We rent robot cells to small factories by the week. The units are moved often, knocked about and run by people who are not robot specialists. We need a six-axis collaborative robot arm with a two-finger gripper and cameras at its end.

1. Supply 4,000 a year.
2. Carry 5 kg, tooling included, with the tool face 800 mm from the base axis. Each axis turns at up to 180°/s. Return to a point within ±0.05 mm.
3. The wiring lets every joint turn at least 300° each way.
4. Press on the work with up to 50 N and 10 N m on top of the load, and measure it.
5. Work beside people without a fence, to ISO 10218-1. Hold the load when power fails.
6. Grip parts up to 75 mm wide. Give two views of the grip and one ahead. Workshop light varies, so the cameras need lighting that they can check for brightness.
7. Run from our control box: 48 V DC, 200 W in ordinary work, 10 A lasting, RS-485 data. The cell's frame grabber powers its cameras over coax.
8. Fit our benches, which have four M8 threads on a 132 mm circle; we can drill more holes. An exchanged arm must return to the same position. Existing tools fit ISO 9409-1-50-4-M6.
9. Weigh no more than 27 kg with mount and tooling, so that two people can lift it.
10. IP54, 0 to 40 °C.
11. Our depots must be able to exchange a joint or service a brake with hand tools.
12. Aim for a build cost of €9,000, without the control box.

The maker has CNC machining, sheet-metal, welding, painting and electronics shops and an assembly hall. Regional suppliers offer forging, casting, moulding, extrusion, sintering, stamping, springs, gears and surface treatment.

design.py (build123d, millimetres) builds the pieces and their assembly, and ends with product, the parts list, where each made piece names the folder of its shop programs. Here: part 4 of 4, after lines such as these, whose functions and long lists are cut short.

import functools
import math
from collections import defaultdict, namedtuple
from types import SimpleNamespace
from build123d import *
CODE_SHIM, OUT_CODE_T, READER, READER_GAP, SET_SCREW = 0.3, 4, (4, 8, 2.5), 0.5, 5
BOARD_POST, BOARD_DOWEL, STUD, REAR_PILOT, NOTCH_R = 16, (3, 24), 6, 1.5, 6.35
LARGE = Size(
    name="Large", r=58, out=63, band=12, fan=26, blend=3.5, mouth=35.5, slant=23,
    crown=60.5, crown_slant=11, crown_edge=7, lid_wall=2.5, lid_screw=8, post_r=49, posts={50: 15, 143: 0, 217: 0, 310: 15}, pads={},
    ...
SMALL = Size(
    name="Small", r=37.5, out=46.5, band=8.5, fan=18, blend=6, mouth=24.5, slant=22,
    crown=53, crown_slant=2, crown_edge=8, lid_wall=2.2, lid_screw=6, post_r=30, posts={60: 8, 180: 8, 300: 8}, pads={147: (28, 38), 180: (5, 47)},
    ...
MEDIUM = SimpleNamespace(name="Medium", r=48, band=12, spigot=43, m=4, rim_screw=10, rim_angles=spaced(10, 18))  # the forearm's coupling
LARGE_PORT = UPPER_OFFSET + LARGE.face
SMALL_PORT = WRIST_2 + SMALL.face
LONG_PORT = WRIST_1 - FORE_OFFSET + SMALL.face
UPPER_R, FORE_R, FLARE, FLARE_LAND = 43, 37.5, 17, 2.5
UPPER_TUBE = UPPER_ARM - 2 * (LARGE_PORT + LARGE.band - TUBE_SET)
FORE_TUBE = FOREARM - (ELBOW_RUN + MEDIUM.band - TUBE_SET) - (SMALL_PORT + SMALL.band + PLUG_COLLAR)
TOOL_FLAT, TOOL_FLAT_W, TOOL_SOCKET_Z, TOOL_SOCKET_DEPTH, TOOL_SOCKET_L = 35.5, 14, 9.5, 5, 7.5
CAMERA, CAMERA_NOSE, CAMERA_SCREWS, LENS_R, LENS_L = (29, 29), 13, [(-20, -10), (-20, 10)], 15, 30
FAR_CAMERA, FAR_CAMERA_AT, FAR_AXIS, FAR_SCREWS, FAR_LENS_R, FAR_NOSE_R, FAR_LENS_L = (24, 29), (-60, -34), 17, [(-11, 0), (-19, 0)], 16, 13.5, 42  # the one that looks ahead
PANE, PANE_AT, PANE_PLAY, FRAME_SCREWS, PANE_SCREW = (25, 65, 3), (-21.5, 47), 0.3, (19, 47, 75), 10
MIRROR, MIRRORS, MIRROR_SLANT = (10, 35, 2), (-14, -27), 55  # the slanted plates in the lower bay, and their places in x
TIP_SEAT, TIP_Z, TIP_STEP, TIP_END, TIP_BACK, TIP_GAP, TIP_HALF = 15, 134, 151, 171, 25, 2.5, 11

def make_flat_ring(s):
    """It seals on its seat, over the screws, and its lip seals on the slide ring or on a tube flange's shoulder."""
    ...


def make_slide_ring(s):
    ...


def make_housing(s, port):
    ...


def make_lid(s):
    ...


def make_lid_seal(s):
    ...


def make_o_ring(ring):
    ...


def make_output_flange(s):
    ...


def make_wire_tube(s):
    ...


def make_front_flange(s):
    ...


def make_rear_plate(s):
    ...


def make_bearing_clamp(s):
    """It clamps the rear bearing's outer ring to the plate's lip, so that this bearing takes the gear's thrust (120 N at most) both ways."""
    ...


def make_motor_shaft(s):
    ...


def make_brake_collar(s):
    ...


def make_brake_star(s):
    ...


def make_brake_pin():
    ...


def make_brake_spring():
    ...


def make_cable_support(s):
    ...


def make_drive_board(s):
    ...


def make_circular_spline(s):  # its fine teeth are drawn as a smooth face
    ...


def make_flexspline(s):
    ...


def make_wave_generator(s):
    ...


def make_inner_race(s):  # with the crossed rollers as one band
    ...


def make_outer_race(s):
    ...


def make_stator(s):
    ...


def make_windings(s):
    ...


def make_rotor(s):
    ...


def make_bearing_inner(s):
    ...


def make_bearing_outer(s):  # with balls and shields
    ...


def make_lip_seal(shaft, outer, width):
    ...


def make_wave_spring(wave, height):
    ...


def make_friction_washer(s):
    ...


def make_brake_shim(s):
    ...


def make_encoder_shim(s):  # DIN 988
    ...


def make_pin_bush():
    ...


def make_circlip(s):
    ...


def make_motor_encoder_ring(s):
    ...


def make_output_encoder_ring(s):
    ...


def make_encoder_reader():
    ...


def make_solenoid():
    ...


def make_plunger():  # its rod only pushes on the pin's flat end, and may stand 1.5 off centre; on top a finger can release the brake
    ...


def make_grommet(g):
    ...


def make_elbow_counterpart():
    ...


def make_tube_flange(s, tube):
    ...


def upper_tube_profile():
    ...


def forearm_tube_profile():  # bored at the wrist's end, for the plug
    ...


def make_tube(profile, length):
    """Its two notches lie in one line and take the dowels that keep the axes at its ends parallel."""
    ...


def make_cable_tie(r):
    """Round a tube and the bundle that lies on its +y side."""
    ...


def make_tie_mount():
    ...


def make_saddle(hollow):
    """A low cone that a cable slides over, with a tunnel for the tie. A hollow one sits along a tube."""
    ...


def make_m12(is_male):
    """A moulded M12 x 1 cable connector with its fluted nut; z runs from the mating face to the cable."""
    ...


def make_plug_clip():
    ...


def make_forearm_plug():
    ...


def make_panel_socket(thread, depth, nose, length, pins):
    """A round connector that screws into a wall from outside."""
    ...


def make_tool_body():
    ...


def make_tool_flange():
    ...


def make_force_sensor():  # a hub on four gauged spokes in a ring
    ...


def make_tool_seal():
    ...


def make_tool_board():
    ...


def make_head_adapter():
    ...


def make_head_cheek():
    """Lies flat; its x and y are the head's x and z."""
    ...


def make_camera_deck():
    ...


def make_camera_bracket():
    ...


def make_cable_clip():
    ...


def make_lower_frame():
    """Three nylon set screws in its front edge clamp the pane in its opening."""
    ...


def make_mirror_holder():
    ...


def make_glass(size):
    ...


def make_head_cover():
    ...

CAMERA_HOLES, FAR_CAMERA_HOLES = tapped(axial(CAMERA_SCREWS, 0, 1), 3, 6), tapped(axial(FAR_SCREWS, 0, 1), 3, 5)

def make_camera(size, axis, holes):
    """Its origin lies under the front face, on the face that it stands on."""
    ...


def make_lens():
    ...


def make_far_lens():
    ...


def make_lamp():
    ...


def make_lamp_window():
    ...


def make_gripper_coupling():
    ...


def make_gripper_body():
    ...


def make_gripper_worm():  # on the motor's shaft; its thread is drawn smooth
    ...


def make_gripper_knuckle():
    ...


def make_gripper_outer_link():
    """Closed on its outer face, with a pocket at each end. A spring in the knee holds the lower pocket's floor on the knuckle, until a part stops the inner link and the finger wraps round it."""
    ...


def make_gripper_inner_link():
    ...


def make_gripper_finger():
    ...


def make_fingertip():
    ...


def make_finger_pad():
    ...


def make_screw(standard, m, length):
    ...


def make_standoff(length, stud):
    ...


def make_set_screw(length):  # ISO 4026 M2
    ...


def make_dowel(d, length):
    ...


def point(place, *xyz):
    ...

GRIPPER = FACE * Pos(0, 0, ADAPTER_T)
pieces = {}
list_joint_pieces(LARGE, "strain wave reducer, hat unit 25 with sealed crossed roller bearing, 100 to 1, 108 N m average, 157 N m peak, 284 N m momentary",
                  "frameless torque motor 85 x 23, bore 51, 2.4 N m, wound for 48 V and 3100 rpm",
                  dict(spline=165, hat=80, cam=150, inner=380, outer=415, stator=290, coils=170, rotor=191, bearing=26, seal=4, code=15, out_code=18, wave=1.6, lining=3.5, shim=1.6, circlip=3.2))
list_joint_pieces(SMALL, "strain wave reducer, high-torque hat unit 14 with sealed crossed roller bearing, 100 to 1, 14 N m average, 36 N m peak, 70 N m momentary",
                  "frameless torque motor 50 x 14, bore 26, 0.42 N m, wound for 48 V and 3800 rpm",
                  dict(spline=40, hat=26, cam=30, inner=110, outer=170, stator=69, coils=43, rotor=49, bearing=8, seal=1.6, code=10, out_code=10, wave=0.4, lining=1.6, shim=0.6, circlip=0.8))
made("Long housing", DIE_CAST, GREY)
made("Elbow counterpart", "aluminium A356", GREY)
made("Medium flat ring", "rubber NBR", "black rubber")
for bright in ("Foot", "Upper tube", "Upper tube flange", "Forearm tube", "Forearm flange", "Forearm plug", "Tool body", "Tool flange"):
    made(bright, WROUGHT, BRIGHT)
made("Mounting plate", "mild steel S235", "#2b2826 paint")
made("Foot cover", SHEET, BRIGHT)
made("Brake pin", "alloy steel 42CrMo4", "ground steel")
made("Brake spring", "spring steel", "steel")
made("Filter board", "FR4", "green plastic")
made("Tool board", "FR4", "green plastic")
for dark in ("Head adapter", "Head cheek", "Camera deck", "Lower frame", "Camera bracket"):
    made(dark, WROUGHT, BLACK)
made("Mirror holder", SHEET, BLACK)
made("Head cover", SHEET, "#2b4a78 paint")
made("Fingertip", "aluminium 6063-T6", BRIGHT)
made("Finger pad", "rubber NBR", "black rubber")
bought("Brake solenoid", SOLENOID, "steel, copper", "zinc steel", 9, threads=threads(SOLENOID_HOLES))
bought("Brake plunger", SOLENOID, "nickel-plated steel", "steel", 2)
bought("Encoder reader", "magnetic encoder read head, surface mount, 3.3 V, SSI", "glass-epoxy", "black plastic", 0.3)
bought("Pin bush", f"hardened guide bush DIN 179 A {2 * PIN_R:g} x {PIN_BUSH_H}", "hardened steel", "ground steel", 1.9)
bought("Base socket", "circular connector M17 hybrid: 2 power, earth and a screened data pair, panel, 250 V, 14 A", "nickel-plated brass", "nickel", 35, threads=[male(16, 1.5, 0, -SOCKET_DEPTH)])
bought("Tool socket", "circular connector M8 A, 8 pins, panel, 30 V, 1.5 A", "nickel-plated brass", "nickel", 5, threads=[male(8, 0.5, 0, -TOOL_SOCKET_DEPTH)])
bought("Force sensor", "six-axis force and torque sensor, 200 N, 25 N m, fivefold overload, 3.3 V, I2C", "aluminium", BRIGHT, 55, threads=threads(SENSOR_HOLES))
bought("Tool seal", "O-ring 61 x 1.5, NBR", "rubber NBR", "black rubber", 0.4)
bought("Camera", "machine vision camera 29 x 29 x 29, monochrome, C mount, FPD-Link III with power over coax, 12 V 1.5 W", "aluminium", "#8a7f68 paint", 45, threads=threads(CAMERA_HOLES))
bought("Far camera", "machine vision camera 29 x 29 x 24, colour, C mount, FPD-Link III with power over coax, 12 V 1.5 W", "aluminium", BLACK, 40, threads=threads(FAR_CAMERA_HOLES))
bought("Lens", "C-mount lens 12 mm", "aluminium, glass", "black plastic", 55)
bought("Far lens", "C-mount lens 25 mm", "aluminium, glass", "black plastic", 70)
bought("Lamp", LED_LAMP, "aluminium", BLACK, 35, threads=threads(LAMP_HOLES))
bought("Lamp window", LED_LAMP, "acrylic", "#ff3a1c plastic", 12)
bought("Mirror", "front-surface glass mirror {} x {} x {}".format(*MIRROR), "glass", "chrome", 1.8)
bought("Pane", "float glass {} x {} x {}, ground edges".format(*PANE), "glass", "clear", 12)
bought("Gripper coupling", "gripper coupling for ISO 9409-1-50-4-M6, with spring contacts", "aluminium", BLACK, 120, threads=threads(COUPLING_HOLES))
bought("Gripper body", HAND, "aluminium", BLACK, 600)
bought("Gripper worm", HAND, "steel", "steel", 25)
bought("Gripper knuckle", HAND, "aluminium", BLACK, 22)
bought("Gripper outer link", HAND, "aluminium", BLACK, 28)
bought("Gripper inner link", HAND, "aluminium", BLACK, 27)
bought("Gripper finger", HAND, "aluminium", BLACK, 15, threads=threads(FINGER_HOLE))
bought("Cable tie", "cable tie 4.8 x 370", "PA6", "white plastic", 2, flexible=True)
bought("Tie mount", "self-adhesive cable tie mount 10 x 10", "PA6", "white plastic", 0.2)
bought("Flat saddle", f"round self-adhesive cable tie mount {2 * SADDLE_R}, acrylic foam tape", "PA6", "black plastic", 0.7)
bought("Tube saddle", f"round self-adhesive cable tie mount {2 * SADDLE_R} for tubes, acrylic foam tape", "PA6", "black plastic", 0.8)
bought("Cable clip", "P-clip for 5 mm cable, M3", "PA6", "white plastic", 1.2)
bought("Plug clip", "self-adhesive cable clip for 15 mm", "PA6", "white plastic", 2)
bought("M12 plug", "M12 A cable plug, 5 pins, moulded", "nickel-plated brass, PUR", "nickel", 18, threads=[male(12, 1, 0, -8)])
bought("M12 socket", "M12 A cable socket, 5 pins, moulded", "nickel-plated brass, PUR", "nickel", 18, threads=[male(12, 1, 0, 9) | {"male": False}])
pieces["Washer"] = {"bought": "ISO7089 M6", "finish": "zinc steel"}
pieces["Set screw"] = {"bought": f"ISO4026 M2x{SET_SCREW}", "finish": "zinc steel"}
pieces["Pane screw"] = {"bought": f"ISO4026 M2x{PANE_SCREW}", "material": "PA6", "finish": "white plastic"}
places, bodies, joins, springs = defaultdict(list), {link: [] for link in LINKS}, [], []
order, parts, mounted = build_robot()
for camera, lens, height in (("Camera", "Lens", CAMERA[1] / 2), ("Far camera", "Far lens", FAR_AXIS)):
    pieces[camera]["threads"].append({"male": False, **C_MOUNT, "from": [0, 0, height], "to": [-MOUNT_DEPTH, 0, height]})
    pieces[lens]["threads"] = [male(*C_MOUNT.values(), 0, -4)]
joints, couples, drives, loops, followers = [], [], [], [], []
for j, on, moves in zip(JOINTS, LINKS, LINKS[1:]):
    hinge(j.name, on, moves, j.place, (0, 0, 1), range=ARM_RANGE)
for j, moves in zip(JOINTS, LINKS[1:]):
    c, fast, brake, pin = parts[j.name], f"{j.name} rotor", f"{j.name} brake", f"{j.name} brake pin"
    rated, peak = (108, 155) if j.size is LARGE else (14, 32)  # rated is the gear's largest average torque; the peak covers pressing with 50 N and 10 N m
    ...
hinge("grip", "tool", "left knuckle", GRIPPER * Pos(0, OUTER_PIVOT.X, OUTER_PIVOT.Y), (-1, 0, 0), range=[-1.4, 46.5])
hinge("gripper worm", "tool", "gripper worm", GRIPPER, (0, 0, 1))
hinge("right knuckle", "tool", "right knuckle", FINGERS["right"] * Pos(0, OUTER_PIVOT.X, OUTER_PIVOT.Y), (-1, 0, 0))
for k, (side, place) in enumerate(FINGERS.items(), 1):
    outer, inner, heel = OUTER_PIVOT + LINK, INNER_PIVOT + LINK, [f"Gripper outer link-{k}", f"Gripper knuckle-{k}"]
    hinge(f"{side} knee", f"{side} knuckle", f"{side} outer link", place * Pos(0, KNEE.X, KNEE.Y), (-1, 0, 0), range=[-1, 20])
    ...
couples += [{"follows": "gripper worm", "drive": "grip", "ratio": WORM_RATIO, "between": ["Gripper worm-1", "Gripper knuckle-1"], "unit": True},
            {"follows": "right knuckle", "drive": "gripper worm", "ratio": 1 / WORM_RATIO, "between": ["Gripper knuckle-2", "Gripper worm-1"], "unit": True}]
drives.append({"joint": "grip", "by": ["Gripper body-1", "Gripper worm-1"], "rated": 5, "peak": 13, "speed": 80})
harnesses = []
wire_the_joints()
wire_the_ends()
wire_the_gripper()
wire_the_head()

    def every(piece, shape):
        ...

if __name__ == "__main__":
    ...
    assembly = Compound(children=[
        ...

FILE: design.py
        *every("Upper tube", make_tube(upper_tube_profile(), UPPER_TUBE)),  # Upper tube
        *every("Upper tube flange", make_tube_flange(LARGE, UPPER_R)),  # Upper tube flange
        *every("Forearm tube", make_tube(forearm_tube_profile(), FORE_TUBE)),  # Forearm tube
        *every("Forearm flange", make_tube_flange(MEDIUM, FORE_R)),  # Forearm flange
        *every("Forearm plug", make_forearm_plug()),  # Forearm plug
        *every("Large housing", make_housing(LARGE, LARGE_PORT)),  # Large housing
        *every("Large stator", make_stator(LARGE)),  # Large stator
        *every("Large windings", make_windings(LARGE)),  # Large windings
        *every("Large front flange", make_front_flange(LARGE)),  # Large front flange
        *every("Large shaft seal", make_lip_seal(LARGE.track_r, LARGE.seal_r, LARGE.seal_w)),  # Large shaft seal
        *every("Large brim seal", make_o_ring(LARGE.brim_seal)),  # Large brim seal
        *every("Large preload spring", make_wave_spring(LARGE.wave, LARGE.wave.height)),  # Large preload spring
        *every("Large motor shaft", make_motor_shaft(LARGE)),  # Large motor shaft
        *every("Large rotor", make_rotor(LARGE)),  # Large rotor
        *every("Large bearing inner ring", make_bearing_inner(LARGE)),  # Large bearing inner ring
        *every("Large bearing outer ring", make_bearing_outer(LARGE)),  # Large bearing outer ring
        *every("Large rear plate", make_rear_plate(LARGE)),  # Large rear plate
        *every("Large bearing clamp", make_bearing_clamp(LARGE)),  # Large bearing clamp
        *every("Large lead grommet", make_grommet(LARGE.grommet)),  # Large lead grommet
        *every("Large wave generator", make_wave_generator(LARGE)),  # Large wave generator
        *every("Large circular spline", make_circular_spline(LARGE)),  # Large circular spline
        *every("Large flexspline", make_flexspline(LARGE)),  # Large flexspline
        *every("Large crossed roller outer ring", make_outer_race(LARGE)),  # Large crossed roller outer ring
        *every("Large crossed roller inner ring", make_inner_race(LARGE)),  # Large crossed roller inner ring
        *every("Large output flange", make_output_flange(LARGE)),  # Large output flange
        *every("Large nose seal", make_lip_seal(LARGE.nose_r, LARGE.nose_seal_r, LARGE.nose_seal_w)),  # Large nose seal
        *every("Large spline seal", make_o_ring(LARGE.spline_seal)),  # Large spline seal
        *every("Large wire tube", make_wire_tube(LARGE)),  # Large wire tube
        *every("Large slide ring", make_slide_ring(LARGE)),  # Large slide ring
        *every("Large brake collar", make_brake_collar(LARGE)),  # Large brake collar
        *every("Large brake shim", make_brake_shim(LARGE)),  # Large brake shim
        *every("Large slip spring", make_wave_spring(LARGE.wave, LARGE.slip_height)),  # Large slip spring
        *every("Large brake star", make_brake_star(LARGE)),  # Large brake star
        *every("Large friction washer", make_friction_washer(LARGE)),  # Large friction washer
        *every("Large circlip", make_circlip(LARGE)),  # Large circlip
        *every("Large encoder shim", make_encoder_shim(LARGE)),  # Large encoder shim
        *every("Large motor encoder ring", make_motor_encoder_ring(LARGE)),  # Large motor encoder ring
        *every("Brake spring", make_brake_spring()),  # Brake spring
        *every("Large drive board", make_drive_board(LARGE)),  # Large drive board
        *every("Encoder reader", make_encoder_reader()),  # Encoder reader
        *every("Brake solenoid", make_solenoid()),  # Brake solenoid
        *every("Brake plunger", make_plunger()),  # Brake plunger
        *every("Brake pin", make_brake_pin()),  # Brake pin
        *every("Pin bush", make_pin_bush()),  # Pin bush
        *every("Large output encoder ring", make_output_encoder_ring(LARGE)),  # Large output encoder ring
        *every("Set screw", make_set_screw(SET_SCREW)),  # Set screw
        *every("Large cable support", make_cable_support(LARGE)),  # Large cable support
        *every("Large wire grip", make_grommet(LARGE.grip)),  # Large wire grip
        *every("Large flat ring", make_flat_ring(LARGE)),  # Large flat ring
        *every("Elbow counterpart", make_elbow_counterpart()),  # Elbow counterpart
        *every("Medium flat ring", make_flat_ring(MEDIUM)),  # Medium flat ring
        *every("Small housing", make_housing(SMALL, SMALL_PORT)),  # Small housing
        *every("Small stator", make_stator(SMALL)),  # Small stator
        *every("Small windings", make_windings(SMALL)),  # Small windings
        *every("Small front flange", make_front_flange(SMALL)),  # Small front flange
        *every("Small shaft seal", make_lip_seal(SMALL.track_r, SMALL.seal_r, SMALL.seal_w)),  # Small shaft seal
        *every("Small brim seal", make_o_ring(SMALL.brim_seal)),  # Small brim seal
        *every("Small preload spring", make_wave_spring(SMALL.wave, SMALL.wave.height)),  # Small preload spring
        *every("Small motor shaft", make_motor_shaft(SMALL)),  # Small motor shaft
        *every("Small rotor", make_rotor(SMALL)),  # Small rotor
        *every("Small bearing inner ring", make_bearing_inner(SMALL)),  # Small bearing inner ring
        *every("Small bearing outer ring", make_bearing_outer(SMALL)),  # Small bearing outer ring
        *every("Small rear plate", make_rear_plate(SMALL)),  # Small rear plate
        *every("Small bearing clamp", make_bearing_clamp(SMALL)),  # Small bearing clamp
        *every("Small lead grommet", make_grommet(SMALL.grommet)),  # Small lead grommet
        *every("Small wave generator", make_wave_generator(SMALL)),  # Small wave generator
        *every("Small circular spline", make_circular_spline(SMALL)),  # Small circular spline
        *every("Small flexspline", make_flexspline(SMALL)),  # Small flexspline
        *every("Small crossed roller outer ring", make_outer_race(SMALL)),  # Small crossed roller outer ring
        *every("Small crossed roller inner ring", make_inner_race(SMALL)),  # Small crossed roller inner ring
        *every("Small output flange", make_output_flange(SMALL)),  # Small output flange
        *every("Small nose seal", make_lip_seal(SMALL.nose_r, SMALL.nose_seal_r, SMALL.nose_seal_w)),  # Small nose seal
        *every("Small spline seal", make_o_ring(SMALL.spline_seal)),  # Small spline seal
        *every("Small wire tube", make_wire_tube(SMALL)),  # Small wire tube
        *every("Small slide ring", make_slide_ring(SMALL)),  # Small slide ring
        *every("Small brake collar", make_brake_collar(SMALL)),  # Small brake collar
        *every("Small brake shim", make_brake_shim(SMALL)),  # Small brake shim
        *every("Small slip spring", make_wave_spring(SMALL.wave, SMALL.slip_height)),  # Small slip spring
        *every("Small brake star", make_brake_star(SMALL)),  # Small brake star
        *every("Small friction washer", make_friction_washer(SMALL)),  # Small friction washer
        *every("Small circlip", make_circlip(SMALL)),  # Small circlip
        *every("Small encoder shim", make_encoder_shim(SMALL)),  # Small encoder shim
        *every("Small motor encoder ring", make_motor_encoder_ring(SMALL)),  # Small motor encoder ring
        *every("Small drive board", make_drive_board(SMALL)),  # Small drive board
        *every("Small output encoder ring", make_output_encoder_ring(SMALL)),  # Small output encoder ring
        *every("Small cable support", make_cable_support(SMALL)),  # Small cable support
        *every("Small wire grip", make_grommet(SMALL.grip)),  # Small wire grip
        *every("Small flat ring", make_flat_ring(SMALL)),  # Small flat ring
        *every("Long housing", make_housing(SMALL, LONG_PORT)),  # Long housing
        *every("Tool flange", make_tool_flange()),  # Tool flange
        *every("Tool seal", make_tool_seal()),  # Tool seal
        *every("Force sensor", make_force_sensor()),  # Force sensor
        *every("Tool body", make_tool_body()),  # Tool body
        *every("Tool board", make_tool_board()),  # Tool board
        *every("Tool socket", make_panel_socket(8, TOOL_SOCKET_DEPTH, 8, TOOL_SOCKET_L, 8)),  # Tool socket
        *every("Large lid", make_lid(LARGE)),  # Large lid
        *every("Large lid seal", make_lid_seal(LARGE)),  # Large lid seal
        *every("Small lid", make_lid(SMALL)),  # Small lid
        *every("Small lid seal", make_lid_seal(SMALL)),  # Small lid seal
        *every("Head adapter", make_head_adapter()),  # Head adapter
        *every("Gripper coupling", make_gripper_coupling()),  # Gripper coupling
        *every("Gripper knuckle", make_gripper_knuckle()),  # Gripper knuckle
        *every("Gripper outer link", make_gripper_outer_link()),  # Gripper outer link
        *every("Gripper inner link", make_gripper_inner_link()),  # Gripper inner link
        *every("Gripper finger", make_gripper_finger()),  # Gripper finger
        *every("Gripper body", make_gripper_body()),  # Gripper body
        *every("Gripper worm", make_gripper_worm()),  # Gripper worm
        *every("Fingertip", make_fingertip()),  # Fingertip
        *every("Finger pad", make_finger_pad()),  # Finger pad
        *every("Camera deck", make_camera_deck()),  # Camera deck
        *every("Head cheek", make_head_cheek()),  # Head cheek
        *every("Lamp window", make_lamp_window()),  # Lamp window
        *every("Lamp", make_lamp()),  # Lamp
        *every("Camera bracket", make_camera_bracket()),  # Camera bracket
        *every("Camera", make_camera(CAMERA, CAMERA[1] / 2, CAMERA_HOLES)),  # Camera
        *every("Far camera", make_camera(FAR_CAMERA, FAR_AXIS, FAR_CAMERA_HOLES)),  # Far camera
        *every("Far lens", make_far_lens()),  # Far lens
        *every("Lens", make_lens()),  # Lens
        *every("Lower frame", make_lower_frame()),  # Lower frame
        *every("Pane", make_glass(PANE)),  # Pane
        *every("Pane screw", make_set_screw(PANE_SCREW)),  # Pane screw
        *every("Mirror holder", make_mirror_holder()),  # Mirror holder
        *every("Mirror", make_glass(MIRROR)),  # Mirror
        *every("Head cover", make_head_cover()),  # Head cover
        *every("Cable tie", make_cable_tie(UPPER_R)),  # Cable tie
        *every("Tie mount", make_tie_mount()),  # Tie mount
        *every("Flat saddle", make_saddle(False)),  # Flat saddle
        *every("Tube saddle", make_saddle(True)),  # Tube saddle
        *every("Cable clip", make_cable_clip()),  # Cable clip
        *every("Plug clip", make_plug_clip()),  # Plug clip
        *every("M12 socket", make_m12(False)),  # M12 socket
        *every("M12 plug", make_m12(True)),  # M12 plug
        *every("Button screw M3x5", make_screw("ISO7380", 3, 5)),  # Button screw M3x5
        *every("Button screw M3x6", make_screw("ISO7380", 3, 6)),  # Button screw M3x6
        *every("Button screw M3x8", make_screw("ISO7380", 3, 8)),  # Button screw M3x8
        *every("Button screw M4x8", make_screw("ISO7380", 4, 8)),  # Button screw M4x8
        *every("Cap screw M2x5", make_screw("ISO4762", 2, 5)),  # Cap screw M2x5
        *every("Cap screw M2x8", make_screw("ISO4762", 2, 8)),  # Cap screw M2x8
        *every("Cap screw M3x10", make_screw("ISO4762", 3, 10)),  # Cap screw M3x10
        *every("Cap screw M3x12", make_screw("ISO4762", 3, 12)),  # Cap screw M3x12
        *every("Cap screw M3x16", make_screw("ISO4762", 3, 16)),  # Cap screw M3x16
        *every("Cap screw M3x25", make_screw("ISO4762", 3, 25)),  # Cap screw M3x25
        *every("Cap screw M4x12", make_screw("ISO4762", 4, 12)),  # Cap screw M4x12
        *every("Cap screw M4x14", make_screw("ISO4762", 4, 14)),  # Cap screw M4x14
        *every("Cap screw M4x25", make_screw("ISO4762", 4, 25)),  # Cap screw M4x25
        *every("Cap screw M4x30", make_screw("ISO4762", 4, 30)),  # Cap screw M4x30
        *every("Cap screw M4x35", make_screw("ISO4762", 4, 35)),  # Cap screw M4x35
        *every("Cap screw M5x16", make_screw("ISO4762", 5, 16)),  # Cap screw M5x16
        *every("Cap screw M6x12", make_screw("ISO4762", 6, 12)),  # Cap screw M6x12
        *every("Cap screw M6x20", make_screw("ISO4762", 6, 20)),  # Cap screw M6x20
        *every("Cap screw M8x30", make_screw("ISO4762", 8, 30)),  # Cap screw M8x30
        *every("Countersunk screw M3x10", make_screw("ISO10642", 3, 10)),  # Countersunk screw M3x10
        *every("Countersunk screw M3x8", make_screw("ISO10642", 3, 8)),  # Countersunk screw M3x8
        *every("Countersunk screw M4x10", make_screw("ISO10642", 4, 10)),  # Countersunk screw M4x10
        *every("Dowel 3x8", make_dowel(3, 8)),  # Dowel 3x8
        *every("Dowel 3x12", make_dowel(3, 12)),  # Dowel 3x12
        *every("Dowel 3x24", make_dowel(*BOARD_DOWEL)),  # Dowel 3x24
        *every("Dowel 4x10", make_dowel(4, 10)),  # Dowel 4x10
        *every("Dowel 6x22", make_dowel(6, 22)),  # Dowel 6x22
        *every("Dowel 8x20", make_dowel(8, 20)),  # Dowel 8x20
        *every("Post M3x10", make_standoff(10, 0)),  # Post M3x10
        *every("Post M3x45", make_standoff(45, 0)),  # Post M3x45
        *every("Post M3x60", make_standoff(60, 0)),  # Post M3x60
        *every("Standoff M3x10", make_standoff(10, STUD)),  # Standoff M3x10
        *every("Standoff M3x12", make_standoff(12, STUD)),  # Standoff M3x12
        *every("Standoff M3x15", make_standoff(15, STUD)),  # Standoff M3x15
        *every("Standoff M3x16", make_standoff(16, STUD)),  # Standoff M3x16
        *every("Standoff M3x8", make_standoff(8, STUD)),  # Standoff M3x8
    ])

    product = {
        "name": "UR5e six-axis collaborative arm with camera head and gripper",
        "yearly": 4000,
        "pieces": pieces, "bodies": bodies, "joins": joins, "order": order,
        "joints": joints, "couples": couples, "loops": loops, "followers": followers, "springs": springs, "drives": drives, "harnesses": harnesses,
        # The arm is rated for 5 kg; head and gripper, as drawn, take 1.9 kg of that.
        "tools": [{"on": "Gripper body-1", "at": point(GRIPPER, 0, 0, TIP_END - 10), "payload_kg": 3.1}],
        "stands": False, "mounted": mounted,
        "show": [{"move": {"grip": 40}, "seconds": 0.5},
                 {"move": {"shoulder": 14, "elbow": -10, "wrist 1": 4}, "seconds": 0.7},
                 {"move": {"base": 70, "elbow": -35, "wrist 1": 35, "wrist 2": 10, "wrist 3": 45}, "seconds": 1.5},
                 {"move": {"shoulder": 8, "elbow": -37, "wrist 1": 27}, "seconds": 0.6},
                 {"move": {"grip": 0}, "light": True, "seconds": 0.5},
                 {"move": {"base": 20, "shoulder": 14, "elbow": -6, "wrist 1": 8, "wrist 2": 35, "wrist 3": 0}, "seconds": 1.5},
                 {"move": {"base": 0, "shoulder": 0, "elbow": 0, "wrist 1": 0, "wrist 2": 0}, "seconds": 1}],
        "spec": {"grams": 20600 + 1800 + 1900, "volts": 48, "watts": 200, "ip": 54, "mates": [["Foot-1", "PCD 132"], ["Tool flange-1", "PCD 50"]]},
    }
